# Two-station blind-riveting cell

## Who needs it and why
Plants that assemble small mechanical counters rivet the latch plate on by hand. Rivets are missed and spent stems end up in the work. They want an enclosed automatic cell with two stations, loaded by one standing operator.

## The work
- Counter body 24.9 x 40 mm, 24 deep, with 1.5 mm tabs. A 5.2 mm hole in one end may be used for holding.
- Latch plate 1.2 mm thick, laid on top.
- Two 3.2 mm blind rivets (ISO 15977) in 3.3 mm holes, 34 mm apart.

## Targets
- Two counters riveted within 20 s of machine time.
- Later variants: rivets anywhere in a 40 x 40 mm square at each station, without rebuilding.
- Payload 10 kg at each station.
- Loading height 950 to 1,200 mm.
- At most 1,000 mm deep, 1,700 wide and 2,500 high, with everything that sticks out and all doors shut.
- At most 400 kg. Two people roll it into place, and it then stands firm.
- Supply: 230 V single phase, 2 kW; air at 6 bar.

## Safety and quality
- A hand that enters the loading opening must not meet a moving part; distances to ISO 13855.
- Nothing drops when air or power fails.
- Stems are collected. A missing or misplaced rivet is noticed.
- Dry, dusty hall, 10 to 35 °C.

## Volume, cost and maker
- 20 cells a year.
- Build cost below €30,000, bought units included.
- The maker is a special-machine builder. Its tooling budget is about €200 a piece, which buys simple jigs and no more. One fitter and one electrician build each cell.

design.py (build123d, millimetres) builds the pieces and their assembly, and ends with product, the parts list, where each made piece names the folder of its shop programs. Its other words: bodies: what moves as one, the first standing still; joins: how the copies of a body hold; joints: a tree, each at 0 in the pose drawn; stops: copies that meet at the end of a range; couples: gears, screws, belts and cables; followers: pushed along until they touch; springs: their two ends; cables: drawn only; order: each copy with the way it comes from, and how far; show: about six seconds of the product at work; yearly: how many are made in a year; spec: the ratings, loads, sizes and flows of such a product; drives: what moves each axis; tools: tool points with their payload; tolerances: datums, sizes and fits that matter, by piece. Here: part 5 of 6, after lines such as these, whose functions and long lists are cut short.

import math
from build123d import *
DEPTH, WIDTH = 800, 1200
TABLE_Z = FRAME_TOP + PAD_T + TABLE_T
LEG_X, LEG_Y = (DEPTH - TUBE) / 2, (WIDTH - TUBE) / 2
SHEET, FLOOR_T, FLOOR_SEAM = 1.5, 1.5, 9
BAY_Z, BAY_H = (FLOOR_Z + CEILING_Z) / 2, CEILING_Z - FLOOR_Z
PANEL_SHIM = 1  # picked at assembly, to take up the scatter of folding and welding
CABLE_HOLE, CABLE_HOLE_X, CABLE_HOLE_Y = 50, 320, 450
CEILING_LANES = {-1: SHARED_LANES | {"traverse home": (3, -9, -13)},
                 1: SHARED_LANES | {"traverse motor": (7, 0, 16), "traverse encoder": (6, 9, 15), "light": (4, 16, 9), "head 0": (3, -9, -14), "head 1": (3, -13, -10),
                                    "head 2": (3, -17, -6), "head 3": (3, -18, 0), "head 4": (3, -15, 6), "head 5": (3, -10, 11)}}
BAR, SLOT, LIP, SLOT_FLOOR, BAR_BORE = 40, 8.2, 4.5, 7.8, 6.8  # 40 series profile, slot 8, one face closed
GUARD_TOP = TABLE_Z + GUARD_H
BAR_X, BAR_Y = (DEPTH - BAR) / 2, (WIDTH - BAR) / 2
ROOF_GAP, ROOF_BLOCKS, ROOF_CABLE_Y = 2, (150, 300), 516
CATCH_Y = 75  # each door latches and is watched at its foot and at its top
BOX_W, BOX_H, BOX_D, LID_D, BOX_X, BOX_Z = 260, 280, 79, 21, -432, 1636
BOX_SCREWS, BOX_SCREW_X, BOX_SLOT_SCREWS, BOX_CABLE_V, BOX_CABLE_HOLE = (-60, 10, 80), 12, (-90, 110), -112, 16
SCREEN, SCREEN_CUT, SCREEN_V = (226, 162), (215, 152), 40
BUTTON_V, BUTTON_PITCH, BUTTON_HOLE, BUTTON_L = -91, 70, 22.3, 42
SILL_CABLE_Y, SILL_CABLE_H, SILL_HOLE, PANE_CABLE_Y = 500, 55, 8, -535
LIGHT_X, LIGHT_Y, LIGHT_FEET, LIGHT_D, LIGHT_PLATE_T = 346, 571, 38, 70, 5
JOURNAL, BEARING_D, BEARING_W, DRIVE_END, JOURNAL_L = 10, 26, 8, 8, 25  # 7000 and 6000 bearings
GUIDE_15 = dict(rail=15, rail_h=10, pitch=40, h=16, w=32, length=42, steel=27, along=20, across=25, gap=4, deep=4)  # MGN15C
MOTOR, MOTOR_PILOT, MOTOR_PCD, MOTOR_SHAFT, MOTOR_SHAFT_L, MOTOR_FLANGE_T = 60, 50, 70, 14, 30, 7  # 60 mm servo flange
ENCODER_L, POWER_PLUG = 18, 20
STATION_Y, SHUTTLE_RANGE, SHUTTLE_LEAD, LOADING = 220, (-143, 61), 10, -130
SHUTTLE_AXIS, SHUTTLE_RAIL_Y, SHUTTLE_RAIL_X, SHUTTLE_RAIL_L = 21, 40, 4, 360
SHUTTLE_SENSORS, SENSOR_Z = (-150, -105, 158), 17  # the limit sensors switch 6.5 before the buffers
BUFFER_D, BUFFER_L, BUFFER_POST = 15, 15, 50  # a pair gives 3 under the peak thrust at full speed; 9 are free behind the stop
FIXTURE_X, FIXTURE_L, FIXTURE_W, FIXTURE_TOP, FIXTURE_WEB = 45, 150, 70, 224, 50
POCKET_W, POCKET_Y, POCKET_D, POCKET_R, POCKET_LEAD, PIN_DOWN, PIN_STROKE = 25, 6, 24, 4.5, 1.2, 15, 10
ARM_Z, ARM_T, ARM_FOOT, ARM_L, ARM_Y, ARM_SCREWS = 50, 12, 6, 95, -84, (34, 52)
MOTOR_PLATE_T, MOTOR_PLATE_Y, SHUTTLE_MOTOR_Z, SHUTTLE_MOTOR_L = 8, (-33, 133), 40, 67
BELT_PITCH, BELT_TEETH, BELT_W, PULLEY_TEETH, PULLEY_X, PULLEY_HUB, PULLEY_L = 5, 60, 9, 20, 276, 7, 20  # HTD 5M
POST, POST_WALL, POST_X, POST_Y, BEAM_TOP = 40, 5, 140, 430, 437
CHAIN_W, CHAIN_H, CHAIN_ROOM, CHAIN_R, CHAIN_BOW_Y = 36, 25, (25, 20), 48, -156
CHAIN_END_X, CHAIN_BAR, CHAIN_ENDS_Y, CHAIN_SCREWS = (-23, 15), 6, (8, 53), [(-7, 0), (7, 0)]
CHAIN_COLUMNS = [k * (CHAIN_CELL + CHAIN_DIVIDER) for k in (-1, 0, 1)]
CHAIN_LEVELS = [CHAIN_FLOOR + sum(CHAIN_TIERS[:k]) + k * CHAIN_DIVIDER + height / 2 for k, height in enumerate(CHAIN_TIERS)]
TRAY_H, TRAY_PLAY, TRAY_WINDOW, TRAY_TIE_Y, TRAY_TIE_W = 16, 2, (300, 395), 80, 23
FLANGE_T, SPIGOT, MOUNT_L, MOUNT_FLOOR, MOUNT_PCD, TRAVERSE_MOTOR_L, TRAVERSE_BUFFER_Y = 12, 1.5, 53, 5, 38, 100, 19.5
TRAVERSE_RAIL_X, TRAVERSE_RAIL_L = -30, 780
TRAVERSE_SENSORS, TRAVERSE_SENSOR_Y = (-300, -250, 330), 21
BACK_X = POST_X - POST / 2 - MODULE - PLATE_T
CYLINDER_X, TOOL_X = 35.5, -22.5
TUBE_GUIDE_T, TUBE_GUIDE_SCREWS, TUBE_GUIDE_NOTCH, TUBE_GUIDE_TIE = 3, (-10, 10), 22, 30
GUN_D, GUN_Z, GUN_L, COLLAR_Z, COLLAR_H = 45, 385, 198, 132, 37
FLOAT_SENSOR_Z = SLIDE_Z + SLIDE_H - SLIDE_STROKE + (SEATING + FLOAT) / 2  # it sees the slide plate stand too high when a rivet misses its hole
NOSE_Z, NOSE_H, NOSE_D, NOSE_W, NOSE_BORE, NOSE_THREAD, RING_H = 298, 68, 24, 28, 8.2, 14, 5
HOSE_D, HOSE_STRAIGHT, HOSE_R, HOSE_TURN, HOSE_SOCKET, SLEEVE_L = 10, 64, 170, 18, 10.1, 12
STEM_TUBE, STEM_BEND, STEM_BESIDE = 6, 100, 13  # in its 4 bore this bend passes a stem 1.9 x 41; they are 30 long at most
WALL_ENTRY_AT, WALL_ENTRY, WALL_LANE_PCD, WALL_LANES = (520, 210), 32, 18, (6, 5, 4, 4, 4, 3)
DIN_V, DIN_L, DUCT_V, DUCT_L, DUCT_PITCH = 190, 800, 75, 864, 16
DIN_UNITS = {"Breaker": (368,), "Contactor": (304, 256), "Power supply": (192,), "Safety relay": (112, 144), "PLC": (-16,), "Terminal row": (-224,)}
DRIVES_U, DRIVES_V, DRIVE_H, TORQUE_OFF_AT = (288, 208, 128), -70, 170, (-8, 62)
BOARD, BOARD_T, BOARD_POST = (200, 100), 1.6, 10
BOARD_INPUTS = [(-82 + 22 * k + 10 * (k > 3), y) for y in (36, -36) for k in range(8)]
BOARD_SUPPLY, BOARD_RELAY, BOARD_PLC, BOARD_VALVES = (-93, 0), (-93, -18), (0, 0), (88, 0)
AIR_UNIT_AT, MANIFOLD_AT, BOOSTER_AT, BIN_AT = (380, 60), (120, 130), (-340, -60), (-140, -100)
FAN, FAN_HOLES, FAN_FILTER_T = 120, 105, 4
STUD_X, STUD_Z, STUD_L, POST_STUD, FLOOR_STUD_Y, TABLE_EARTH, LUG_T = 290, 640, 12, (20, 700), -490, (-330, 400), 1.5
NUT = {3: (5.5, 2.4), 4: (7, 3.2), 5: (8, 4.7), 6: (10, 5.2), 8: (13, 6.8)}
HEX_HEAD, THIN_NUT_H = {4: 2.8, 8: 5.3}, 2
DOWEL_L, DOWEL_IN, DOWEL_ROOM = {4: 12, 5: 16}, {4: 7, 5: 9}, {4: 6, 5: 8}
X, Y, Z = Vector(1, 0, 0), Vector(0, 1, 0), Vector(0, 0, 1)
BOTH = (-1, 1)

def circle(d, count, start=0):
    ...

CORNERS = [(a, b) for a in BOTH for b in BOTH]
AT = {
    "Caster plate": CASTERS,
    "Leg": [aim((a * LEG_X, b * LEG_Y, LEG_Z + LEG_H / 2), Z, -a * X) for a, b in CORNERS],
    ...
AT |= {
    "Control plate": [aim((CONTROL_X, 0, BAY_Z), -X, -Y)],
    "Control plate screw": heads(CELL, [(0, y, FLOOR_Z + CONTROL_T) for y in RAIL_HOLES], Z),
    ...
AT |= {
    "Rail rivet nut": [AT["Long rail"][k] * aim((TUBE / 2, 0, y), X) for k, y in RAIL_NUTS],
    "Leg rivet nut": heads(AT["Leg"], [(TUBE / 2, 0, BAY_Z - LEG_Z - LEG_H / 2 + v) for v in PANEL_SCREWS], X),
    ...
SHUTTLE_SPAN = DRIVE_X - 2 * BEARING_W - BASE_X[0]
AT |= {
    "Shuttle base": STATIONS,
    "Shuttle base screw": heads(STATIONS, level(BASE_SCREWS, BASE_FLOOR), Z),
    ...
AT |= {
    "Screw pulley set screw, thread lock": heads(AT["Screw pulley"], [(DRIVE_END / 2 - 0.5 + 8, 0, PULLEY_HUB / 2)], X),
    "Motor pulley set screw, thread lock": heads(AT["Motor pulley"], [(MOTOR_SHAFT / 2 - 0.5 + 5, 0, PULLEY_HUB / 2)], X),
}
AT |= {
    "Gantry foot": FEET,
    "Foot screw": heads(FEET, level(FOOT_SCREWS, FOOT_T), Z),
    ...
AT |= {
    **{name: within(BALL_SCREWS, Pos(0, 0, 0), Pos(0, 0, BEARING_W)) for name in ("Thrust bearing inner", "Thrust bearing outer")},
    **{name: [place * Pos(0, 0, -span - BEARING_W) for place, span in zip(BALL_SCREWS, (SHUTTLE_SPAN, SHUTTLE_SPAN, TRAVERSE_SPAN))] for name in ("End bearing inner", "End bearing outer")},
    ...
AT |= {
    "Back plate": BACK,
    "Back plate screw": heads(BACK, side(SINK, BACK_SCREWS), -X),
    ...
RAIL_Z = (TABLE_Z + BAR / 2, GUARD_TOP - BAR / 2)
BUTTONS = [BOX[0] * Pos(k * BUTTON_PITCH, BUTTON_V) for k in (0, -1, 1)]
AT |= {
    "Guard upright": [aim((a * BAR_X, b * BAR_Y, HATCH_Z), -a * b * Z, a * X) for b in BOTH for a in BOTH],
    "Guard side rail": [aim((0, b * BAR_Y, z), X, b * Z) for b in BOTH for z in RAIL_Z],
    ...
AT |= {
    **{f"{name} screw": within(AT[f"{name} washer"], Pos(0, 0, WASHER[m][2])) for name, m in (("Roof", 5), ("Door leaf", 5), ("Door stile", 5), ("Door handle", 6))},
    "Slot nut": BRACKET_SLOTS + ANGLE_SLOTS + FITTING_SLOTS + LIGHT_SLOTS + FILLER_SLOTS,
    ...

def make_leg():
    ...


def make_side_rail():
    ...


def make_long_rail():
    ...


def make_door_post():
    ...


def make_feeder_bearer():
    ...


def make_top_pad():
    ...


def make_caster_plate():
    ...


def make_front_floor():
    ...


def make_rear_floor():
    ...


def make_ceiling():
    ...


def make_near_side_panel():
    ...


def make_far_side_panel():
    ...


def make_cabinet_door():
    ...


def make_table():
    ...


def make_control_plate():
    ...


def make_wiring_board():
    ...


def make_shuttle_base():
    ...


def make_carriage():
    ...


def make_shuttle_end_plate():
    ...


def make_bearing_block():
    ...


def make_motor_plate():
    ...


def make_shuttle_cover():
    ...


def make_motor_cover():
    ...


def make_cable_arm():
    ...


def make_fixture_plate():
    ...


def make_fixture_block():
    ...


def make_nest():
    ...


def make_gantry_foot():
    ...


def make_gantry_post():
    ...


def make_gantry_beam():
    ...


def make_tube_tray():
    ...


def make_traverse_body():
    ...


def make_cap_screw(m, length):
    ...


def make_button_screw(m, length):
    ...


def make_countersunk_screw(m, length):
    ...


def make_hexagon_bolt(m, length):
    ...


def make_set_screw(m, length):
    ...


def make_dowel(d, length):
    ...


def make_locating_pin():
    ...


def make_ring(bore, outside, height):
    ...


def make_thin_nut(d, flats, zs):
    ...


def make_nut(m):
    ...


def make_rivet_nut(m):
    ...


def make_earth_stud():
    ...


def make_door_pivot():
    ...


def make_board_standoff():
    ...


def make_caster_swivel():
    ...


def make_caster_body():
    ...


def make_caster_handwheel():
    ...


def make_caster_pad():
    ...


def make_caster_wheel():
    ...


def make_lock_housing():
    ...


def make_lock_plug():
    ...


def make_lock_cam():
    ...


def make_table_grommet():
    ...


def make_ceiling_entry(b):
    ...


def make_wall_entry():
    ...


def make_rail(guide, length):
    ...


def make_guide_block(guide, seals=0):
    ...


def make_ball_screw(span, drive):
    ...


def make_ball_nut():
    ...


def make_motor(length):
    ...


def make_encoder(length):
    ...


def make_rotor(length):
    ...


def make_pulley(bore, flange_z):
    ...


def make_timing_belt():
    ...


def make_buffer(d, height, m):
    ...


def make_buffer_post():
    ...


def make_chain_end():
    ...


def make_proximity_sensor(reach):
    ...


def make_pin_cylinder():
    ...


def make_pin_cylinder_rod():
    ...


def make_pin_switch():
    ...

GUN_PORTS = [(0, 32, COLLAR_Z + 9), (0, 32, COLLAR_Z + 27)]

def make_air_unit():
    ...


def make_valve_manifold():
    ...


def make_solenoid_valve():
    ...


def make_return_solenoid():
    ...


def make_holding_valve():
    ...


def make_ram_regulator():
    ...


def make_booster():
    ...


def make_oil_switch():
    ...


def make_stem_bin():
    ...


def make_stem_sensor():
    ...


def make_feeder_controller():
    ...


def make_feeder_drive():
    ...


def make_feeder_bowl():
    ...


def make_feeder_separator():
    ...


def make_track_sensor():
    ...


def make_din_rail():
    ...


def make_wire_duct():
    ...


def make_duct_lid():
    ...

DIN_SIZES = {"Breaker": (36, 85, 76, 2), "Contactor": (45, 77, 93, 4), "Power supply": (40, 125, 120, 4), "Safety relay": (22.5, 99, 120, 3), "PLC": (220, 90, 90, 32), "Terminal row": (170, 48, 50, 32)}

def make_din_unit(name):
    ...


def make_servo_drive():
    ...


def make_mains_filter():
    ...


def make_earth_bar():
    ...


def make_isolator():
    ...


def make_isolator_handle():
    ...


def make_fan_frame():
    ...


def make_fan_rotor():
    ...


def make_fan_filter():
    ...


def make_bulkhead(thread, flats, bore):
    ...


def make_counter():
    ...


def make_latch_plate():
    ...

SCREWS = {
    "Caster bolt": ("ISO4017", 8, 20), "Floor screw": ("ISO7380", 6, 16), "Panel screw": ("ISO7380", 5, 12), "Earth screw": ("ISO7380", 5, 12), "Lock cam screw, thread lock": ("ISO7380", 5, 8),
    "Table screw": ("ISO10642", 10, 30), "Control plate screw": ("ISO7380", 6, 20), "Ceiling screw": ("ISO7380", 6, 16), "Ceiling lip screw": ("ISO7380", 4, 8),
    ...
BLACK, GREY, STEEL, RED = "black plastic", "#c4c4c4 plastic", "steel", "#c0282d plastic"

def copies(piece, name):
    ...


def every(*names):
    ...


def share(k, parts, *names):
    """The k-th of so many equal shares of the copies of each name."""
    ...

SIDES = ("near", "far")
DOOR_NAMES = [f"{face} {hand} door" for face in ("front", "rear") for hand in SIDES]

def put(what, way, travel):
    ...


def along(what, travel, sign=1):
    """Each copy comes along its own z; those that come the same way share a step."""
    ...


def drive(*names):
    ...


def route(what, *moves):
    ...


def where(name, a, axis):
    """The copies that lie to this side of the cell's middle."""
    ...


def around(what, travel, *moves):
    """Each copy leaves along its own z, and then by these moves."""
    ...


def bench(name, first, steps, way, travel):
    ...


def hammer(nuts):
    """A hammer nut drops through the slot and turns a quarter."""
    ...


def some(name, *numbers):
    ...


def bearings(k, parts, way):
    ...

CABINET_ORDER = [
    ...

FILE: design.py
    *drive("Control plate screw"), *around("Ceiling lip screw", 30, Y * -1150), *route(every("Duct lid", *DIN_UNITS), X * 150, Y * -1150),
    *route(every("Air unit", "Booster", "Oil switch", "Stem bin", "Stem sensor", "Feeder controller"), X * -150, Y * -1150),
    *route(every("Valve manifold", "Holding valve", "Ram regulator", "Solenoid valve", "Return solenoid"), X * -150, Y * -1150), *around("Air set screw", 130, Y * -1150),
    *route(every("Feeder drive", "Feeder bowl", "Feeder separator", "Track sensor"), Z * 5, Y * 600), *along("Feeder screw, thread lock", 80),
    *bench("far panel", ["Far side panel-1"], along(["Earth stud-10"], 40), Y, 80),
    *put(where("Panel shim", 1, Y), Y, 50), *around(where("Panel screw", 1, Y), 30, Y * -1250),
    *route(every("Fan frame", "Fan rotor"), Y * -80, X * 300), *put("Fan filter", Y, 20), *drive("Fan screw"), *around("Fan nut", 60, X * 300),
    *put(every("Isolator handle", "Mains gland", "Air inlet"), Y, 40), *route(every("Isolator", "Mains gland nut"), Y * -80, X * 350), *route(["Air inlet nut-1"], Y * -80, X * -350),
    *[step for a in BOTH for step in around(where("Door washer", a, X), 20, a * X * 60)],
    *[step for k, (door, (a, b)) in enumerate(zip(DOOR_NAMES, CORNERS)) for step in bench(door, share(k, 4, "Cabinet door"), [
        *along([f"Earth stud-{k + 5}"], 50), *put(share(k, 4, "Lock housing", "Lock plug"), a * X, 70), *put(share(k, 4, "Lock nut"), -a * X, 70)], a * X, 100)],
    *[step for a in BOTH for step in around(where("Door pivot", a, X), 25, a * X * -70, Y * -1250)],
    *around("Lock cam", 30, Y * -800), *around("Lock cam screw, thread lock", 30, Y * -800),
    *bench("near panel", ["Near side panel-1"], along(["Earth stud-9"], 40), -Y, 80), *put(where("Panel shim", -1, Y), -Y, 50),
    *around(where("Panel screw", -1, Y), 30, Y * (LEG_Y - CABLE_HOLE_Y), Z * 700),  # tightened with the doors open
    *put(every("Near cable entry", "Far cable entry"), Z, 100),
    *bench("table", ["Table-1"], [*along("Earth lug", 20), *drive("Earth screw")], Z, 40), *drive("Table screw"), *put("Table grommet", Z, 30),
]
SHUTTLE_ORDER = [
    *put("Shuttle base", Z, 40), *drive("Shuttle base screw"), *along("Base dowel", 20), *put("Shuttle rail", Z, 40), *drive("Shuttle rail screw"), *put("Shuttle block", X, 340),
    *put("Carriage", Z, 60), *drive("Carriage screw"),
    *put(every("Shuttle ball screw", "Shuttle ball nut"), X, 480), *drive(every("Ball nut screw")[:8]),
    *[step for k, hand in enumerate(SIDES) for step in bench(f"{hand} bearing block", share(k, 2, "Bearing block"), [
        *along(share(k, 2, "Buffer post"), 20), *along(share(2 * k + 1, 4, "Shuttle buffer"), 20), *along(share(k, 2, "Jack nut"), 20), *drive(share(k, 2, "Jack screw"))], X, 120)],
    *drive("Bearing block screw"), *bearings(0, 2, X), *put("Motor plate", X, 50), *drive("Motor plate screw"),
    *put(some("End bearing inner", 1, 2) + some("End bearing outer", 1, 2), -X, 30),
    *[step for k, hand in enumerate(SIDES) for step in bench(f"{hand} end plate", share(k, 2, "Shuttle end plate"), along(share(2 * k, 4, "Shuttle buffer"), 20), -X, 40)],
    *drive("Shuttle end screw"),
    *put(every("Shuttle motor", "Shuttle encoder", "Shuttle rotor"), -X, 60), *drive("Shuttle motor screw"), *along("Motor nut", 20), *put("Shuttle sensor", Y, 20),
    *put("Screw pulley", X, 40), *put("Timing belt", X, 40), *put("Motor pulley", X, 40), *drive("Screw pulley set screw, thread lock", "Motor pulley set screw, thread lock"),
    *put("Shuttle cover", Z, 40), *drive("Shuttle cover screw"), *put("Motor cover", Z, 100), *drive("Motor cover screw"),
    *put("Cable arm", Z, 60), *drive("Cable arm screw"), *put("Fixture dowel", Z, 30),
    *[step for k, hand in enumerate(SIDES) for step in bench(f"{hand} fixture", share(k, 2, "Fixture block"), [
        *along(share(k, 2, "Block dowel", "Nest dowel"), 60), *put(share(k, 2, "Fixture plate"), -Z, 20), *drive(share(k, 2, "Fixture block screw"))], Z, 40)],
    *drive("Fixture plate screw"), *put("Nest", Z, 60), *drive("Nest screw"), *put("Locating pin", Z, 20),
    *put(every("Pin cylinder", "Pin cylinder rod", "Pin switch"), -Y, 30), *put("Part sensor", Y, 20), *put("Counter", Z, 40), *put("Latch plate", Z, 20),
]
GANTRY_ORDER = [
    *bench("gantry", every("Gantry foot"), [*put("Gantry post", Z, 30), *put("Tube tray", X, 60), *put("Gantry beam", Z, 30)], Z, 300), *drive("Foot screw"), *put("Foot dowel", Z, 30),
    *route(["Chain end-1"], Z * 30, X * 60), *along(share(0, 2, "Chain screw"), 40), *along(share(0, 2, "Chain nut"), 20), *along("Beam dowel", 20),
    *put("Traverse body", -X, 40), *drive("Traverse body screw"), *put("Traverse rail", -X, 60), *drive("Traverse rail screw"), *put("Traverse block", Y, 450),
    *put("Traverse sensor", X, 60), *put("Slider", -X, 70), *drive("Slider screw"),
    *put(every("Traverse ball screw", "Traverse ball nut"), Y, 850), *drive(every("Ball nut screw")[8:]),
    *bench("bearing housing", ["Bearing housing-1"], put(some("Traverse buffer", 3, 4), -Y, 20), Y, 80),
    *put(["End bearing inner-3", "End bearing outer-3"], -Y, 40),
    *bench("end block", ["Traverse end block-1"], put(some("Traverse buffer", 1, 2), Y, 20), -Y, 50), *drive("Plug screw"),
    *bearings(2, 1, Y), *put("Motor mount", Y, 40), *drive("Motor mount screw"), *put("Coupling", Y, 60),
    *put(every("Traverse motor", "Traverse encoder", "Traverse rotor"), Y, 50), *drive("Traverse motor screw"),
    *put("Traverse cover", -X, 30), *drive("Traverse cover screw"),
]
HEAD_ORDER = [
    *along("Slider dowel", 20),
    *bench("back plate", ["Back plate-1"], [*put("Gusset", X, 20), *drive("Gusset screw"), *put("Head rail", -X, 20), *drive("Head rail screw")], -X, 130),
    *drive("Back plate screw"),
    *bench("tube guide", ["Tube guide-1"], [*put(["Chain end-2"], -Z, 20), *along(share(1, 2, "Chain screw"), 40), *along(share(1, 2, "Chain nut"), 20)], -Z, 30), *drive("Tube guide screw, thread lock"),
    *put(every("Head block", "Head block seals"), Z, 130),
    *bench("slide plate", ["Slide plate-1"], [*along("Slide dowel", 20), *put("Float bush", -Z, 30), *put("Float spring", X, 30), *put("Float pin", Z, 100), *put("Float washer", -Z, 20), *drive("Float screw, thread lock")], -X, 50),
    *drive("Slide plate screw"), *put("Float sensor", Y, 20), *drive("Float sensor screw"), *put("Cylinder shelf", Z, 30), *drive("Shelf screw"),
    *put(every("Slide cylinder", "Cylinder rod", "Stroke nut", "Stroke lock nut", "Reed switch"), Z, 30),  # its rod is screwed onto the float pin, with thread lock
    *drive("Cylinder screw"), *along("Speed controller", 20),
    *bench("tool plate", ["Gun clamp-1"], [*along("Clamp dowel", 20), *put("Tool plate", X, 20), *drive("Gun clamp screw")], -X, 40), *drive("Tool plate screw"),
    *put(every("Gun barrel", "Gun collar", "Gun ram", "Gun puller", "Ram switch"), Z, 230), *drive("Pinch screw"), *along("Gun throttle", 20), *put("Nose lock ring", -Z, 50),
    *bench("nose", ["Nose body-1"], [*along("Jaw spring", 20), *put(["Nose jaw-1"], Y, 30), *put(["Nose jaw-2"], -Y, 30), *along("Jaw pin", 40, -1),
                                     *put("Rivet sensor", X, 20), *drive("Rivet sensor screw")], -Z, 50),
    *along("Entry tube", 20), *along("Hose nut", 20), *along("Feed hose", 20), *along("Hose coupling", 20),
]


def side_frame(k, way):
    first, second = share(k, 2, "Guard upright")
    ends = share(k, 2, "Guard end screw")
    return bench(f"{SIDES[k]} side frame", [first], [*put(share(k, 2, "Guard side rail"), X, 30), *drive(ends[:2]), *put(share(k, 2, "Side pane"), X, 760),
                                                     *put(share(k, 2, "Side gasket"), X, 760), *put([second], X, 30), *drive(ends[2:])], way, 60)


def bracket(*numbers):
    """Corner brackets, with their nuts and screws; the last lies under the transom."""
    slots = [n for number in numbers for n in (2 * number - 1, 2 * number)]
    return [*hammer(some("Slot nut", *slots)), *put(some("Corner bracket", *numbers[:-1]), Z, 60), *put(some("Corner bracket", numbers[-1]), X, 60),
            *[step for n in slots for step in along(some("Bracket screw", n), 60)]]


GUARD_ORDER = [
    *side_frame(0, -Y), *put(every("Guard long rail"), Y, 30), *bracket(1, 2, 3, 4, 9),
    *put("Front pane", Y, 1150), *put("Front gasket", Y, 1150), *side_frame(1, Y), *bracket(5, 6, 7, 8, 10),
    *hammer(every("Slot nut")[20:]), *put("Table bracket", Z, 50), *drive("Table bracket screw"), *along(every("Bracket screw")[20:26], 60),
    *put(every("Sill strip", "Header strip"), -X, 50), *around("Strip screw", 110, X * -60), *put(every("Sill grommet", "Pane grommet"), -X, 30),
    *put(every("Hinge frame leaf", "Hinge door leaf"), X, 50), *put(every("Curtain housing", "Curtain frame", "Curtain window"), -X, 20), *along("Hose clip", 20),
    *drive(every("Fitting screw")[:8] + every("Fitting screw")[16:]), *route(every("Guard door"), X * -65, Z * 1000), *along("Door leaf washer", 80), *along("Door leaf screw", 80),
    *route(every("Door stile"), X * -40, Z * 1000), *along("Door stile washer", 20), *drive("Door stile screw"),
    *put("Door handle", X, 20), *along("Door handle washer", 40), *drive("Door handle screw"), *put("Door magnet", -X, 40), *put("Door switch", -X, 50), *along(every("Fitting screw")[8:16], 20),
    *along("Roof block", 20), *along(every("Bracket screw")[26:34], 50), *put("Roof pane", Z, 30), *put("Roof washer", Z, 20), *drive("Roof screw"),
    *put("Box bracket", -X, 20), *drive(every("Bracket screw")[34:]), *put("Operator box", -Y, 20), *put("Box stiffener", X, 100), *drive("Box screw"), *put("Box grommet", Y, 15),
    *put(every("Touch screen", "Touch screen glass"), -X, 50), *put("Touch screen clamp", X, 100),
    *put(every("Emergency stop body", "Emergency stop head"), -X, 30), *put(every("Push button body", "Start button", "Reset button"), -X, 30),
    *put(every("Mounting nut", "Box standoff"), X, 100), *put("Box lid", X, 40), *drive("Box lid screw"),
    *put("Light plate", Z, 20), *drive("Light plate screw"), *put(every("Stack light base", "Stack light cap", "Stack light ring", "Yellow lamp", "Green lamp", "Red lamp"), Z, 30), *drive("Light screw"),
]


# ---------------------------------------------------------------- cables and tubes

def to(**coordinates):
    return coordinates


def cable(d, finish, start, *moves, r=None):
    """From start by straight moves, with its corners rounded. At a body's name it hangs free, up to the next corner, which that body carries."""
    body, corners = "frame", [("frame", Vector(start))]
    for move in moves:
        if isinstance(move, str):
            body = move
        else:
            last = corners[-1][1]
            corners.append((body, Vector(move.get("x", last.X), move.get("y", last.Y), move.get("z", last.Z)) if isinstance(move, dict) else Vector(move)))
    ways = [(b[1] - a[1]).normalized() for a, b in zip(corners, corners[1:])]
    through = [(*corners[0], ways[0])]
    for (last, _), (body, corner), (following, _), before, after in zip(corners, corners[1:], corners[2:], ways, ways[1:]):
        if last == body == following:
            back = (r or 3.3 * d) * math.tan(math.radians(before.get_angle(after)) / 2)
            through += [(body, corner - before * back, before), (body, corner + after * back, after)]
        else:
            through.append((body, corner, before if last == body else after))
    through.append((*corners[-1], ways[-1]))
    return {"d": d, "finish": finish, "through": [[body, [round(c, 1) for c in point], [round(c, 3) for c in way]] for body, point, way in through]}


def point(name, k, *at):
    """A point of the k-th copy, given in the piece's own coordinates."""
    return (AT[name][k] * Pos(*at)).position


def hole(a, b, dx, dy):
    """A lane through one of the table's grommets."""
    return a * CABLE_HOLE_X + dx, b * (CABLE_HOLE_Y + dy)


def rear(b, name):
    """A lane through the ceiling of the mains bay, and the table over it."""
    return hole(1, b, *CEILING_LANES[b][name][1:])


def rise(lane, height):
    """Across the cabinet to a lane, and up it to this height above the table."""
    return to(x=lane[0]), to(y=lane[1]), to(z=TABLE_Z + height)


def terminal(name, k, du, end=-1, x=30):
    """Where a wire enters a unit on the DIN rail, from below or from above."""
    return point(name, k, du, end * DIN_SIZES[name][1] / 2, x)


def ducted(d, finish, start, end, height):
    return cable(d, finish, start, to(z=BAY_Z + DUCT_V + height), to(y=end.Y), end)


def board_input(k):
    return point("Wiring board", 0, *BOARD_INPUTS[k], BOARD_T + 7)


def valve_port(k, b):
    return point("Solenoid valve", k, 0, b * 10, 67)


def drive_socket(k, v):
    return point("Servo drive", k, 6, v, 146)


def motor_plug(name, k, back):
    return point(name, k, MOTOR / 2 + 10, -5, -back)


def chained(tier, across, y, lane):
    """Up beside the far post, along the tray, through its cell of the energy chain, and forward in its lane under the tube guide."""
    tray_z, guide_z = (place.position.Z for place in AT["Chain end"])
    return (to(x=POST_X + across, y=y), to(z=tray_z + ON_TRAY[tier]), to(y=TRAY_TIE_Y - 5), to(y=CHAIN_ENDS_Y[0] + CHAIN_END_X[1], z=tray_z + CHAIN_LEVELS[tier]), to(y=CHAIN_BOW_Y),
            "traverse", to(z=guide_z - CHAIN_LEVELS[tier]), to(y=BUNDLE_Y + lane), to(x=BUNDLE_X), to(x=BACK_X + TUBE_GUIDE_TIE + 5, z=guide_z - UNDER_GUIDE[tier]))


def arm_loop(y, high):
    """Along the table, round the loop and back along the cable arm."""
    return to(x=ARM_LOOP_X), f"{SIDES[y > 0]} shuttle", to(z=TABLE_Z + high)


def to_front(b, lane, z):
    """Up, along the DIN rail at this height, and down to a lane through the control plate."""
    entry = point("Wall cable entry", b > 0, *circle(WALL_LANE_PCD, len(WALL_LANES))[lane], 0)
    return to(z=z), to(y=entry.Y), to(z=entry.Z)


def field(du, x=30):
    """Where a cable from the machine enters the terminal row."""
    return terminal("Terminal row", 0, du, 1, x)


def up_to_box(du, dv):
    """Up beside the near front upright, behind the transom, and out through the front pane to the box's hole."""
    return (to(x=-BAR_X + 12 + dv, y=PANE_CABLE_Y + du, z=TABLE_Z + 70), to(z=1310), to(x=-BAR_X + 28 + dv, z=1370), to(z=BOX_Z + BOX_CABLE_V + dv), to(x=BOX_X + BOX_SCREW_X + 4 - du))


ARM_LOOP_X = 235
CHAIN_Z = [point("Chain end", k, 0, 0, CHAIN_H / 2).Z for k in range(2)]
HOSE_TIER, TUBE_TIER, LEAD_TIER = range(3)
ON_TRAY, UNDER_GUIDE = (4, 9, 12.5), (4, 3, 8.5)  # beyond each end of the chain the tiers close up to a bundle, which is tied there
BUNDLE_X, BUNDLE_Y, HOSE_LANE, TUBE_LANE, LEAD_PITCH = 108, 96, 6.5, 12, 3.4
LEAD_LANES = (5, 2, 0, 3, 4, 1)  # each lead leaves the bundle ahead of the hose over it
LEAD_COLUMNS = [column + a * LEAD_PITCH / 2 for column in CHAIN_COLUMNS for a in BOTH]
POWER, FEEDBACK, LEAD, SAFETY, MAINS, EARTH, CONTROL = "#e87818 rubber", "#2a8a48 rubber", "#b8bcc4 rubber", "#e8c820 rubber", "black rubber", "#78b428 rubber", "#2850a0 rubber"
AIR, OIL = "#c8d0dc plastic", "#909498 rubber"
TRAVERSE_PLUGS = [motor_plug("Traverse motor", 0, back) for back in (POWER_PLUG, TRAVERSE_MOTOR_L - ENCODER_L / 2)]
GUN_INLETS = [point("Gun collar", 0, *port) for port in GUN_PORTS]
CYLINDER_INLETS = [point("Speed controller", k, 23, 0, 9) for k in range(2)]
FEEDER_AIR, FEEDER_MOUTH = point("Feeder separator", 0, 15, 190, 170), point("Feeder separator", 0, -60, 200, 205)
FILTER_TOP = [point("Mains filter", 0, du, 38, x) for du, x in ((-16, 22), (0, 22), (16, 30), (0, 38))]
HOSE_TOP = point("Hose coupling", 0, 0, 0, 1)
BUTTON_BACKS = [(place * Pos(0, 0, BUTTON_L)).position for place in BUTTONS]
STUDS = [(place * Pos(0, 0, STUD_L)).position for place in AT["Earth stud"]]
CURTAIN_TAIL = DEPTH / 2 + 17
FEEDER_CONTROL = [point("Feeder controller", 0, u, v, 30) for u, v in ((-24, 60), (-12, 60), (38, -40), (38, 30))]  # mains, enable, coil, track sensor
FEEDER_COIL, TRACK_EYE = point("Feeder drive", 0, 95, 0, 33), point("Track sensor", 0, -48, 125, 174)
OIL_SWITCH, STEM_SENSOR = point("Oil switch", 0, 0, 135, 105), point("Stem sensor", 0, 18, 80, 76)
VALVE_PLUG, AIR_SWITCH, DUMP_PLUG = point("Solenoid valve", 0, 0, 68, 40), point("Air unit", 0, 56, 22, 42), point("Air unit", 0, 56, -62, 38)
COIL_SUPPLY = point("Wiring board", 0, BOARD_RELAY[0] - 4, BOARD_RELAY[1], 7)
TABLE_LUG = point("Earth lug", 0, 0, 0, LUG_T) + Y * 7
HEAD_LEADS = (  # where each begins, and its way from the tube guide
    (board_input(15), to(x=-12), to(z=1185), "tool", point("Rivet sensor", 0, 17, 50, 40), point("Rivet sensor", 0, 17, 50, 55), point("Rivet sensor", 0, 17, NOSE_W / 2, 55)),
    (board_input(14), to(x=27.5), to(z=AT["Reed switch"][0].position.Z), point("Reed switch", 0, 0, 0.5, 0)),
    (board_input(13), to(x=43.5), to(z=AT["Reed switch"][1].position.Z - 8), point("Reed switch", 1, 0, 0.5, -8)),
    (board_input(7), to(x=0), to(z=1370), "tool", point("Ram switch", 0, 0, 50, 0), point("Ram switch", 0, 0, GUN_D / 2 + 5, 0)),
    (board_input(6), to(x=-6), to(z=1270), "tool", point("Ram switch", 1, 0, 50, 0), point("Ram switch", 1, 0, GUN_D / 2 + 5, 0)),
    (field(76), to(x=30), to(z=TABLE_Z + FLOAT_SENSOR_Z), point("Float sensor", 0, -24, 9, 0)))

CABLES = [
    # mains and earth
    cable(9, MAINS, point("Mains gland", 0, 0, 0, -70), to(y=548), point("Isolator", 0, 0, -24, 44)),
    cable(3, EARTH, point("Mains gland", 0, 0, 0, 10), to(y=530), to(x=39, z=250), point("Earth bar", 0, 6, -30, 14)),
    cable(3, EARTH, point("Earth bar", 0, 0, 18, 17), to(x=310), to(y=POST_STUD[0]), to(z=POST_STUD[1]), STUDS[3]),
    cable(3, EARTH, STUDS[1], to(y=TABLE_LUG.Y), to(x=TABLE_LUG.X), TABLE_LUG),
    cable(3, EARTH, STUDS[0], to(y=FLOOR_STUD_Y), STUDS[10]),
    *[cable(3, EARTH, STUDS[8 + k], to(y=b * 512), to(z=POST_STUD[1]), to(y=b * POST_STUD[0]), STUDS[2 + k]) for k, b in enumerate(BOTH)],
    *[cable(3, EARTH, STUDS[k], *[to(x=STUD_X + 5)] * (a > 0), to(y=b * 500), to(z=STUD_Z - 80), DOOR_NAMES[k], STUDS[4 + k] - X * a * 30, STUDS[4 + k]) for k, (a, b) in enumerate(CORNERS)],
    cable(7, MAINS, point("Isolator", 0, 0, 24, 44), to(z=745), to(y=DIN_UNITS["Breaker"][0]), to(x=55), terminal("Breaker", 0, 0, 1)),
    ducted(4, MAINS, terminal("Breaker", 0, 0), FILTER_TOP[2], 8),
    ducted(4, MAINS, FILTER_TOP[0], terminal("Contactor", 0, 16, x=22), 0),
    cable(4, MAINS, terminal("Contactor", 0, 0, 1), to(z=735), to(y=DIN_UNITS["Contactor"][1]), terminal("Contactor", 1, 0, 1)),
    *[ducted(4, MAINS, terminal("Contactor", 1, du, x=x), point("Servo drive", k, 0, DRIVE_H / 2 - 11, x), 4) for k, (du, x) in enumerate(((0, 30), (0, 38), (-16, 46)))],
    ducted(4, MAINS, FILTER_TOP[1], terminal("Power supply", 0, 0, x=22), -7),
    # the feeder
    cable(5, MAINS, terminal("Contactor", 1, 16, 1, 22), *to_front(1, 1, 740), to(x=FEEDER_CONTROL[0].X - 20), to(z=410), to(x=FEEDER_CONTROL[0].X, y=FEEDER_CONTROL[0].Y), FEEDER_CONTROL[0]),
    cable(3, LEAD, terminal("PLC", 0, 96, 1, 14), *to_front(1, 5, 740), to(x=FEEDER_CONTROL[1].X + 15), to(z=400), to(x=FEEDER_CONTROL[1].X, y=FEEDER_CONTROL[1].Y), FEEDER_CONTROL[1]),
    cable(5, MAINS, FEEDER_CONTROL[2], to(y=FEEDER_COIL.Y), to(z=FEEDER_COIL.Z), FEEDER_COIL),
    cable(3, LEAD, FEEDER_CONTROL[3], to(y=TRACK_EYE.Y), to(x=-100, z=TRACK_EYE.Z), TRACK_EYE),
    # 24 V
    ducted(3, CONTROL, terminal("Power supply", 0, -16, x=16), terminal("PLC", 0, 96, x=16), 0),
    *[ducted(3, CONTROL, terminal("Power supply", 0, -16, x=x), terminal("Safety relay", k, 0, x=x), 8) for k, x in enumerate((22, 28))],
    ducted(3, CONTROL, terminal("Power supply", 0, -16, x=34), terminal("Terminal row", 0, 48, x=34), -8),
    cable(3, CONTROL, terminal("Terminal row", 0, -32, x=34), to(z=point("Wiring board", 0, *BOARD_SUPPLY, 0).Z), to(x=66, y=-280), to(x=42), point("Wiring board", 0, BOARD_SUPPLY[0] - 4, 0, 7)),
    cable(4, LEAD, terminal("Power supply", 0, -16, 1), to(z=766), to(x=230), to(y=578, z=760), point("Fan frame", 0, 0, FAN / 2, 14)),
    # the PLC: wiring board, terminal row, drives, safety relays, valves
    cable(6, LEAD, point("Wiring board", 0, *BOARD_PLC, BOARD_T + 9), to(x=138), to(y=-64), to(z=BAY_Z + DIN_V), point("PLC", 0, -48, 0, 90)),
    ducted(6, LEAD, terminal("Terminal row", 0, 64, x=22), terminal("PLC", 0, -80, x=22), -4),
    *[cable(5, LEAD, drive_socket(k, 50), to(x=200 + 8 * k), to(z=BAY_Z + DIN_V + 16 - 16 * k), to(y=60), point("PLC", 0, 76, 16 - 16 * k, 90)) for k in range(3)],
    *[ducted(3, CONTROL, terminal("Safety relay", k, 0, x=39), terminal("PLC", 0, 64 - 16 * k, x=39), 12 - 5 * k) for k in range(2)],
    cable(6, LEAD, point("Wiring board", 0, *BOARD_VALVES, BOARD_T + 9), to(x=165), *to_front(1, 0, 756), to(x=VALVE_PLUG.X), to(y=VALVE_PLUG.Y, z=710), VALVE_PLUG),
    cable(4, LEAD, field(-72, 20), *to_front(-1, 4, 734), to(x=-110), to(y=OIL_SWITCH.Y), to(z=OIL_SWITCH.Z), OIL_SWITCH),
    cable(3, LEAD, field(-64, 14), *to_front(-1, 5, 734), to(x=-120), to(y=STEM_SENSOR.Y), to(z=STEM_SENSOR.Z), STEM_SENSOR),
    cable(4, LEAD, terminal("PLC", 0, 64, 1, 57), *to_front(1, 3, 737), to(x=AIR_SWITCH.X), to(y=AIR_SWITCH.Y), AIR_SWITCH),
    # the stop circuit: inputs, contactors, dump valve, second relay, safe torque off, coil supply
    *[ducted(5, SAFETY, terminal("Safety relay", k, 0, x=x), point("Terminal row", 0, 32 - 16 * k, -13, x), 0) for k, x in enumerate((50, 44))],
    *[cable(3, CONTROL, terminal("Safety relay", 0, 0, 1, x), to(z=750), to(y=DIN_UNITS["Contactor"][k]), terminal("Contactor", k, 0, 1, x)) for k, x in enumerate((44, 52))],
    cable(4, SAFETY, terminal("Safety relay", 0, 0, 1, 62), *to_front(1, 2, 756), to(x=-60), to(z=450), to(x=DUMP_PLUG.X - 30, y=DUMP_PLUG.Y), to(x=DUMP_PLUG.X), DUMP_PLUG),
    cable(3, SAFETY, terminal("Safety relay", 0, 0, 1, 72), to(z=738), to(y=DIN_UNITS["Safety relay"][1]), terminal("Safety relay", 1, 0, 1, 72)),
    *[cable(4, SAFETY, point("Servo drive", k, *TORQUE_OFF_AT, 143), to(x=185), to(z=BAY_Z + DIN_V + 12 - 12 * k), to(y=DIN_UNITS["Safety relay"][1] + 4),
            point("Safety relay", 1, 4, 12 - 12 * k, 120)) for k in range(3)],
    cable(4, SAFETY, terminal("Safety relay", 1, 0, x=50), to(z=BAY_Z + DUCT_V - 12), to(y=-288), to(z=COIL_SUPPLY.Z), to(x=COIL_SUPPLY.X), COIL_SUPPLY),
    # air
    cable(8, AIR, point("Air inlet", 0, 0, 0, 10), to(y=535), to(x=-6), point("Air unit", 0, -88, 0, 28)),
    cable(8, AIR, point("Air unit", 0, 88, 0, 28), to(y=260), to(x=7, z=BAY_Z + MANIFOLD_AT[1]), point("Valve manifold", 0, -88, 0, 15)),
    cable(8, AIR, valve_port(7, -1), to(x=-140), to(y=BOOSTER_AT[0]), to(z=330), point("Booster", 0, 0, -90, 103)),
    cable(6, AIR, valve_port(6, -1), to(x=-90), to(z=520), to(y=BIN_AT[0] + 18), to(x=-33), point("Stem bin", 0, -18, 74, 55)),
    cable(4, AIR, valve_port(3, -1), to(x=-120), to(z=480), to(y=FEEDER_AIR.Y), to(z=FEEDER_AIR.Z), FEEDER_AIR),
    cable(6, AIR, valve_port(4, -1), to(x=-140), to(z=440), to(y=380), to(x=FEEDER_MOUTH.X, z=FEEDER_AIR.Z), point("Feeder separator", 0, -60, 215, 170)),
    # rivets to the nose and spent stems from the gun: overhead, in wide bends
    cable(HOSE_D, "clear", FEEDER_MOUTH, to(z=520), to(x=-CABLE_HOLE_X, y=CABLE_HOLE_Y - 16, z=720), to(z=RAIL_Z[1]), to(y=-260), to(z=1650),
          "tool", point("Hose coupling", 0, 0, 0, 30), HOSE_TOP, r=150),
    cable(STEM_TUBE, "clear", point("Stem bin", 0, 18, 74, 55), to(z=570), to(x=STEM_BESIDE - CABLE_HOLE_X, y=CABLE_HOLE_Y - 13), to(z=RAIL_Z[1]), to(y=-260), to(x=-200),
          "tool", point("Gun barrel", 0, 0, 0, GUN_L + 60), point("Gun barrel", 0, 0, 0, GUN_L + 41), r=STEM_BEND),
    *[cable(CHAIN_H, BLACK, (POST_X + a * (CHAIN_W - CHAIN_H) / 2, CHAIN_ENDS_Y[0] + CHAIN_END_X[0], CHAIN_Z[0]), to(y=CHAIN_BOW_Y),
            "traverse", to(z=CHAIN_Z[1]), to(y=CHAIN_ENDS_Y[1] + CHAIN_END_X[0])) for a in BOTH],
    # through it to the head: slide cylinder, oil, ram, sensors
    cable(6, AIR, valve_port(0, 1), *rise(hole(-1, 1, 14, -5), 24), *chained(HOSE_TIER, CHAIN_COLUMNS[0], 320, -HOSE_LANE), to(x=50), to(z=CYLINDER_INLETS[0].Z + 22), to(x=CYLINDER_INLETS[0].X + 10, y=30),
          to(x=CYLINDER_INLETS[0].X, y=0), CYLINDER_INLETS[0]),
    cable(6, AIR, valve_port(0, -1), *rise(hole(-1, 1, 14, 4), 24), *chained(HOSE_TIER, CHAIN_COLUMNS[1], 327, 0), to(x=CYLINDER_X), to(z=1365), to(y=CYLINDER_INLETS[1].Y, z=1405), CYLINDER_INLETS[1]),
    cable(6, OIL, point("Booster", 0, 0, 174, 53), to(z=700), *rise(hole(-1, 1, 5, 6), 24), *chained(HOSE_TIER, CHAIN_COLUMNS[2], 334, HOSE_LANE), to(x=10), to(z=1260), to(y=135, z=1320),
          "tool", GUN_INLETS[1] + Y * 20, GUN_INLETS[1]),
    cable(4, AIR, valve_port(1, 1), *rise(hole(-1, 1, -4, -3), 32), *chained(TUBE_TIER, CHAIN_COLUMNS[0], 350, -TUBE_LANE), to(x=-38), to(z=1260), to(y=110, z=1310),
          "tool", point("Gun throttle", 0, 34, 0, 4.9), point("Gun throttle", 0, 14, 0, 4.9)),
    cable(4, AIR, valve_port(1, -1), *rise(hole(-1, 1, -4, 4), 32), *chained(TUBE_TIER, CHAIN_COLUMNS[2], 341, TUBE_LANE), to(x=TOOL_X), to(z=1260), to(y=125, z=1310),
          "tool", GUN_INLETS[0] + Y * 20, GUN_INLETS[0]),
    *[cable(3, LEAD, start, *[to(z=715)] * (k == 5), *rise(rear(1, f"head {k}"), 26 + 4 * k), to(y=400), to(x=185),
            *chained(LEAD_TIER, LEAD_COLUMNS[lane], 360 + 4 * k, (lane - 2.5) * LEAD_PITCH), *end) for k, (lane, (start, *end)) in enumerate(zip(LEAD_LANES, HEAD_LEADS))],
    # the traverse
    cable(7, POWER, drive_socket(0, 8), *rise(rear(1, "traverse motor"), 28), to(x=154, y=TRAVERSE_PLUGS[0].Y), to(z=TRAVERSE_PLUGS[0].Z), TRAVERSE_PLUGS[0]),
    cable(6, FEEDBACK, drive_socket(0, -45), *rise(rear(1, "traverse encoder"), 36), to(x=250, y=500), to(x=152), to(y=TRAVERSE_PLUGS[1].Y, z=TABLE_Z + 100), to(z=TRAVERSE_PLUGS[1].Z), TRAVERSE_PLUGS[1]),
    *[cable(3, LEAD, board_input(socket), *rise(rear(b, f"traverse {kind}"), 22), to(x=250, y=b * (404 - 4 * k)), to(x=164), to(z=AT["Traverse sensor"][k].position.Z), to(y=TRAVERSE_SENSORS[k]),
            point("Traverse sensor", k, 0, 0, 18)) for k, (b, kind, socket) in enumerate(((-1, "limit", 0), (-1, "home", 1), (1, "limit", 12)))],
    # guard
    *[cable(4, SAFETY, field(20 + 8 * b), to(z=722 + 4 * b), *rise(rear(b, "lower door"), 60), to(y=b * CATCH_Y), point("Door switch", 2 * k, -BAR / 2 - 3, 0, 20)) for k, b in enumerate(BOTH)],

    *[cable(4, SAFETY, field(52 + 8 * b), to(z=734), *rise(rear(b, "upper door"), 50), to(x=364, y=b * 538, z=TABLE_Z + 80), to(z=GUARD_TOP - BAR - 20),
            point("Door switch", 2 * k + 1, -16, -11 * b, 20)) for k, b in enumerate(BOTH)],
    cable(4, LEAD, terminal("PLC", 0, 80, 1), to(z=742), *rise(rear(1, "light"), 24), to(x=364, y=530, z=TABLE_Z + 60), to(z=GUARD_TOP - 70), to(x=LIGHT_X, y=ROOF_CABLE_Y, z=GUARD_TOP - 45),
          to(z=GUARD_TOP + 3), point("Stack light base", 0, 0, -12, -2)),
    *[cable(4, SAFETY, field(4 * b), *to_front(b, 3 + b, 760), *rise(hole(-1, b, -16, 6), SILL_CABLE_H), to(y=b * SILL_CABLE_Y), to(x=-CURTAIN_TAIL),
            to(y=point("Curtain frame", k, 0, 11, 0).Y, z=TABLE_Z + 42), point("Curtain frame", k, -17, 11, -25)) for k, b in enumerate(BOTH)],
    # the operator box: the screen's data and supply, then the stop, Start and Reset
    cable(6, LEAD, terminal("PLC", 0, -96, 1, 40), *to_front(-1, 0, 750), *rise(hole(-1, -1, 0, 0), 24), *up_to_box(-1, -3), to(y=-628), to(x=BOX_X + 60, z=BOX_Z - 60), to(z=BOX_Z + SCREEN_V),
          point("Touch screen", 0, 102, 0, 34)),
    cable(4, CONTROL, field(-40), *to_front(-1, 3, 748), *rise(hole(-1, -1, -7, 3), 24), *up_to_box(3.7, 0.3), to(y=-640), to(x=BOX_X + 60, z=BOX_Z - 60), to(z=BOX_Z + SCREEN_V),
          point("Touch screen", 0, 90, 0, 34)),
    cable(5, SAFETY, field(-24, 24), *to_front(-1, 1, 742), *rise(hole(-1, -1, 8, 0), 24), *up_to_box(-1, 2.8), to(y=-650), to(x=BOX_X + 75), to(y=BUTTON_BACKS[0].Y, z=BUTTON_BACKS[0].Z), BUTTON_BACKS[0]),
    *[cable(4, LEAD, BUTTON_BACKS[0] + Y * 6 * b, to(x=BOX_X + 62), to(y=back.Y), back) for b, back in zip(BOTH, BUTTON_BACKS[1:])],
]
for k, b in enumerate(BOTH):
    y = b * STATION_Y
    plugs = [motor_plug("Shuttle motor", k, back) for back in (POWER_PLUG, SHUTTLE_MOTOR_L - ENCODER_L / 2)]
    beside_arm, nest_z, pin_switch = y + ARM_Y + ARM_T + 3, TABLE_Z + FIXTURE_TOP - PIN_DOWN, point("Pin switch", k, -4, -18, 10)
    CABLES += [
        cable(7, POWER, drive_socket(2 - k, 8), *rise(rear(b, "shuttle motor"), 35), to(y=y + 176), to(x=plugs[0].X), plugs[0]),
        cable(6, FEEDBACK, drive_socket(2 - k, -45), *rise(rear(b, "shuttle encoder"), 35), to(y=y + 186), to(x=plugs[1].X), plugs[1]),
        *[cable(3, LEAD, board_input((2, 8)[k] + n), *rise(rear(b, f"shuttle {n}"), SENSOR_Z), to(y=y + 168 - 4 * n), to(x=x), point("Shuttle sensor", 3 * k + n, 0, 0, 18)) for n, x in enumerate(SHUTTLE_SENSORS)],
        cable(3, LEAD, board_input((5, 11)[k]), *rise(rear(b, "part"), 12), to(y=beside_arm - 30), to(x=170), to(y=beside_arm, z=TABLE_Z + 11), *arm_loop(y, 55), to(x=152), to(x=126, z=TABLE_Z + 74),
              to(y=y + 68), to(x=FIXTURE_X, z=nest_z), point("Part sensor", k, 0, 0, 18)),
        cable(3, LEAD, field(-12 + 80 * k), to(z=710), *rise(rear(b, "pin"), 12), to(y=beside_arm - 34), to(x=165), to(y=beside_arm - 5, z=TABLE_Z + 11), *arm_loop(y, 64), to(x=130),
              to(z=pin_switch.Z - 14), to(x=pin_switch.X, y=pin_switch.Y), pin_switch),
        cable(4, AIR, valve_port((5, 2)[k], 1), *rise(hole(-1, b, -12, -4), 16), to(y=beside_arm - 10), to(x=170, z=TABLE_Z + 3), *arm_loop(y, 65), to(x=135), to(z=nest_z), to(x=FIXTURE_X), point("Pin cylinder", k, 0, 0, 28)),
    ]


if __name__ == "__main__":
    assembly = Compound(children=[
        *copies(make_caster_plate(), "Caster plate"),  # Caster plate
        *copies(make_leg(), "Leg"),  # Leg
        *copies(make_side_rail(), "Side rail"),  # Side rail
        *copies(make_long_rail(), "Long rail"),  # Long rail
        *copies(make_door_post(), "Door post"),  # Door post
        *copies(make_feeder_bearer(), "Feeder bearer"),  # Feeder bearer
        *copies(make_top_pad(), "Top pad"),  # Top pad
        *copies(make_caster_swivel(), "Caster swivel"),  # Caster swivel
        *copies(make_caster_body(), "Caster body"),  # Caster body
        *copies(make_caster_handwheel(), "Caster handwheel"),  # Caster handwheel
        *copies(make_caster_pad(), "Caster pad"),  # Caster pad
        *copies(make_caster_wheel(), "Caster wheel"),  # Caster wheel
        *copies(make_hexagon_bolt(*SCREWS["Caster bolt"][1:]), "Caster bolt"),  # Caster bolt
        *copies(make_front_floor(), "Front floor"),  # Front floor
        *copies(make_rear_floor(), "Rear floor"),  # Rear floor
        *copies(make_button_screw(*SCREWS["Floor screw"][1:]), "Floor screw"),  # Floor screw
        *copies(make_ceiling(), "Ceiling"),  # Ceiling
        *copies(make_button_screw(*SCREWS["Ceiling screw"][1:]), "Ceiling screw"),  # Ceiling screw
        *copies(make_button_screw(*SCREWS["Ceiling lip screw"][1:]), "Ceiling lip screw"),  # Ceiling lip screw
        *copies(make_ceiling_entry(-1), "Near cable entry"),  # Near cable entry
        *copies(make_ceiling_entry(1), "Far cable entry"),  # Far cable entry
        *copies(make_near_side_panel(), "Near side panel"),  # Near side panel
        *copies(make_far_side_panel(), "Far side panel"),  # Far side panel
        *copies(make_ring(6, 12, PANEL_SHIM), "Panel shim"),  # Panel shim
        *copies(make_button_screw(*SCREWS["Panel screw"][1:]), "Panel screw"),  # Panel screw
        *copies(make_cabinet_door(), "Cabinet door"),  # Cabinet door
        *copies(make_ring(8.3, 16, 4), "Door washer"),  # Door washer
        *copies(make_door_pivot(), "Door pivot"),  # Door pivot
        *copies(make_lock_housing(), "Lock housing"),  # Lock housing
        *copies(make_thin_nut(19, 24, (SHEET, SHEET + 4)), "Lock nut"),  # Lock nut
        *copies(make_lock_plug(), "Lock plug"),  # Lock plug
        *copies(make_lock_cam(), "Lock cam"),  # Lock cam
        *copies(make_button_screw(*SCREWS["Lock cam screw, thread lock"][1:]), "Lock cam screw, thread lock"),  # Lock cam screw, thread lock
        *copies(make_table(), "Table"),  # Table
        *copies(make_countersunk_screw(*SCREWS["Table screw"][1:]), "Table screw"),  # Table screw
        *copies(make_table_grommet(), "Table grommet"),  # Table grommet
        *copies(make_control_plate(), "Control plate"),  # Control plate
        *copies(make_button_screw(*SCREWS["Control plate screw"][1:]), "Control plate screw"),  # Control plate screw
        *copies(make_wall_entry(), "Wall cable entry"),  # Wall cable entry
        *copies(make_din_rail(), "DIN rail"),  # DIN rail
        *copies(make_wire_duct(), "Wire duct"),  # Wire duct
        *copies(make_duct_lid(), "Duct lid"),  # Duct lid
        *copies(make_din_unit("Breaker"), "Breaker"),  # Breaker
        *copies(make_din_unit("Contactor"), "Contactor"),  # Contactor
        *copies(make_din_unit("Power supply"), "Power supply"),  # Power supply
        *copies(make_din_unit("Safety relay"), "Safety relay"),  # Safety relay
        *copies(make_din_unit("PLC"), "PLC"),  # PLC
        *copies(make_din_unit("Terminal row"), "Terminal row"),  # Terminal row
        *copies(make_servo_drive(), "Servo drive"),  # Servo drive
        *copies(make_mains_filter(), "Mains filter"),  # Mains filter
        *copies(make_earth_bar(), "Earth bar"),  # Earth bar
        *copies(make_board_standoff(), "Board standoff"),  # Board standoff
        *copies(make_wiring_board(), "Wiring board"),  # Wiring board
        *copies(make_cap_screw(*SCREWS["Board screw"][1:]), "Board screw"),  # Board screw
        *copies(make_air_unit(), "Air unit"),  # Air unit
        *copies(make_valve_manifold(), "Valve manifold"),  # Valve manifold
        *copies(make_solenoid_valve(), "Solenoid valve"),  # Solenoid valve
        *copies(make_return_solenoid(), "Return solenoid"),  # Return solenoid
        *copies(make_holding_valve(), "Holding valve"),  # Holding valve
        *copies(make_ram_regulator(), "Ram regulator"),  # Ram regulator
        *copies(make_booster(), "Booster"),  # Booster
        *copies(make_oil_switch(), "Oil switch"),  # Oil switch
        *copies(make_stem_bin(), "Stem bin"),  # Stem bin
        *copies(make_stem_sensor(), "Stem sensor"),  # Stem sensor
        *copies(make_feeder_controller(), "Feeder controller"),  # Feeder controller
        *copies(make_feeder_drive(), "Feeder drive"),  # Feeder drive
        *copies(make_feeder_bowl(), "Feeder bowl"),  # Feeder bowl
        *copies(make_feeder_separator(), "Feeder separator"),  # Feeder separator
        *copies(make_track_sensor(), "Track sensor"),  # Track sensor
        *copies(make_isolator(), "Isolator"),  # Isolator
        *copies(make_isolator_handle(), "Isolator handle"),  # Isolator handle
        *copies(make_fan_frame(), "Fan frame"),  # Fan frame
        *copies(make_fan_rotor(), "Fan rotor"),  # Fan rotor
        *copies(make_fan_filter(), "Fan filter"),  # Fan filter
        *copies(make_bulkhead(20, 24, 10), "Mains gland"),  # Mains gland
        *copies(make_thin_nut(20, 26, (SHEET, SHEET + 5)), "Mains gland nut"),  # Mains gland nut
        *copies(make_bulkhead(16, 19, 8), "Air inlet"),  # Air inlet
        *copies(make_thin_nut(16, 22, (SHEET, SHEET + 5)), "Air inlet nut"),  # Air inlet nut
        *copies(make_rivet_nut(6), "Rail rivet nut"),  # Rail rivet nut
        *copies(make_rivet_nut(5), "Leg rivet nut"),  # Leg rivet nut
        *copies(make_earth_stud(), "Earth stud"),  # Earth stud
        *copies(make_ring(5.3, 10, LUG_T), "Earth lug"),  # Earth lug
        *copies(make_button_screw(*SCREWS["Earth screw"][1:]), "Earth screw"),  # Earth screw
        *copies(make_button_screw(*SCREWS["Duct screw"][1:]), "Duct screw"),  # Duct screw
        *copies(make_button_screw(*SCREWS["Drive screw"][1:]), "Drive screw"),  # Drive screw
        *copies(make_button_screw(*SCREWS["Air set screw"][1:]), "Air set screw"),  # Air set screw
        *copies(make_cap_screw(*SCREWS["Feeder screw, thread lock"][1:]), "Feeder screw, thread lock"),  # Feeder screw, thread lock
        *copies(make_button_screw(*SCREWS["Fan screw"][1:]), "Fan screw"),  # Fan screw
        *copies(make_nut(4), "Fan nut"),  # Fan nut
        *copies(make_shuttle_base(), "Shuttle base"),  # Shuttle base
        *copies(make_countersunk_screw(*SCREWS["Shuttle base screw"][1:]), "Shuttle base screw"),  # Shuttle base screw
        *copies(make_rail(GUIDE_15, SHUTTLE_RAIL_L), "Shuttle rail"),  # Shuttle rail
        *copies(make_cap_screw(*SCREWS["Shuttle rail screw"][1:]), "Shuttle rail screw"),  # Shuttle rail screw
        *copies(make_guide_block(GUIDE_15), "Shuttle block"),  # Shuttle block
        *copies(make_buffer(BUFFER_D, BUFFER_L, 4), "Shuttle buffer"),  # Shuttle buffer
        *copies(make_buffer_post(), "Buffer post"),  # Buffer post
        *copies(make_dowel(4, DOWEL_L[4]), "Base dowel"),  # Base dowel
        *copies(make_proximity_sensor(5), "Shuttle sensor"),  # Shuttle sensor
        *copies(make_carriage(), "Carriage"),  # Carriage
        *copies(make_cap_screw(*SCREWS["Carriage screw"][1:]), "Carriage screw"),  # Carriage screw
        *copies(make_ball_screw(SHUTTLE_SPAN, 21), "Shuttle ball screw"),  # Shuttle ball screw
        *copies(make_ball_nut(), "Shuttle ball nut"),  # Shuttle ball nut
        *copies(make_shuttle_end_plate(), "Shuttle end plate"),  # Shuttle end plate
        *copies(make_cap_screw(*SCREWS["Shuttle end screw"][1:]), "Shuttle end screw"),  # Shuttle end screw
        *copies(make_bearing_block(), "Bearing block"),  # Bearing block
        *copies(make_cap_screw(*SCREWS["Bearing block screw"][1:]), "Bearing block screw"),  # Bearing block screw
        *copies(make_motor_plate(), "Motor plate"),  # Motor plate
        *copies(make_cap_screw(*SCREWS["Motor plate screw"][1:]), "Motor plate screw"),  # Motor plate screw
        *copies(make_motor(SHUTTLE_MOTOR_L), "Shuttle motor"),  # Shuttle motor
        *copies(make_encoder(SHUTTLE_MOTOR_L), "Shuttle encoder"),  # Shuttle encoder
        *copies(make_rotor(SHUTTLE_MOTOR_L), "Shuttle rotor"),  # Shuttle rotor
        *copies(make_cap_screw(*SCREWS["Shuttle motor screw"][1:]), "Shuttle motor screw"),  # Shuttle motor screw
        *copies(make_nut(4), "Motor nut"),  # Motor nut
        *copies(make_hexagon_bolt(*SCREWS["Jack screw"][1:]), "Jack screw"),  # Jack screw
        *copies(make_thin_nut(4, NUT[4][0], (0, THIN_NUT_H)), "Jack nut"),  # Jack nut
        *copies(make_pulley(DRIVE_END, PULLEY_HUB), "Screw pulley"),  # Screw pulley
        *copies(make_pulley(MOTOR_SHAFT, PULLEY_L - 1), "Motor pulley"),  # Motor pulley
        *copies(make_timing_belt(), "Timing belt"),  # Timing belt
        *copies(make_shuttle_cover(), "Shuttle cover"),  # Shuttle cover
        *copies(make_button_screw(*SCREWS["Shuttle cover screw"][1:]), "Shuttle cover screw"),  # Shuttle cover screw
        *copies(make_motor_cover(), "Motor cover"),  # Motor cover
        *copies(make_cap_screw(*SCREWS["Motor cover screw"][1:]), "Motor cover screw"),  # Motor cover screw
        *copies(make_cable_arm(), "Cable arm"),  # Cable arm
        *copies(make_countersunk_screw(*SCREWS["Cable arm screw"][1:]), "Cable arm screw"),  # Cable arm screw
        *copies(make_dowel(5, DOWEL_L[5]), "Fixture dowel"),  # Fixture dowel
        *copies(make_dowel(5, DOWEL_L[5]), "Block dowel"),  # Block dowel
        *copies(make_dowel(5, DOWEL_L[5]), "Nest dowel"),  # Nest dowel
        *copies(make_fixture_plate(), "Fixture plate"),  # Fixture plate
        *copies(make_cap_screw(*SCREWS["Fixture plate screw"][1:]), "Fixture plate screw"),  # Fixture plate screw
        *copies(make_fixture_block(), "Fixture block"),  # Fixture block
        *copies(make_cap_screw(*SCREWS["Fixture block screw"][1:]), "Fixture block screw"),  # Fixture block screw
        *copies(make_nest(), "Nest"),  # Nest
        *copies(make_counter(), "Counter"),  # Counter
        *copies(make_latch_plate(), "Latch plate"),  # Latch plate
        *copies(make_cap_screw(*SCREWS["Nest screw"][1:]), "Nest screw"),  # Nest screw
        *copies(make_locating_pin(), "Locating pin"),  # Locating pin
        *copies(make_pin_cylinder(), "Pin cylinder"),  # Pin cylinder
        *copies(make_pin_cylinder_rod(), "Pin cylinder rod"),  # Pin cylinder rod
        *copies(make_pin_switch(), "Pin switch"),  # Pin switch
        *copies(make_proximity_sensor(8), "Part sensor"),  # Part sensor
        *copies(make_set_screw(*SCREWS["Screw pulley set screw, thread lock"][1:]), "Screw pulley set screw, thread lock"),  # Screw pulley set screw, thread lock
        *copies(make_set_screw(*SCREWS["Motor pulley set screw, thread lock"][1:]), "Motor pulley set screw, thread lock"),  # Motor pulley set screw, thread lock
        *copies(make_gantry_foot(), "Gantry foot"),  # Gantry foot
        *copies(make_cap_screw(*SCREWS["Foot screw"][1:]), "Foot screw"),  # Foot screw
        *copies(make_dowel(5, DOWEL_L[5]), "Foot dowel"),  # Foot dowel
        *copies(make_gantry_post(), "Gantry post"),  # Gantry post
        *copies(make_gantry_beam(), "Gantry beam"),  # Gantry beam
        *copies(make_tube_tray(), "Tube tray"),  # Tube tray
        *copies(make_chain_end(), "Chain end"),  # Chain end
        *copies(make_countersunk_screw(*SCREWS["Chain screw"][1:]), "Chain screw"),  # Chain screw
        *copies(make_nut(3), "Chain nut"),  # Chain nut
        *copies(make_dowel(4, DOWEL_L[4]), "Beam dowel"),  # Beam dowel
        *copies(make_traverse_body(), "Traverse body"),  # Traverse body
        *copies(make_countersunk_screw(*SCREWS["Traverse body screw"][1:]), "Traverse body screw"),  # Traverse body screw
        *copies(make_rail(GUIDE_15, TRAVERSE_RAIL_L), "Traverse rail"),  # Traverse rail
        *copies(make_cap_screw(*SCREWS["Traverse rail screw"][1:]), "Traverse rail screw"),  # Traverse rail screw
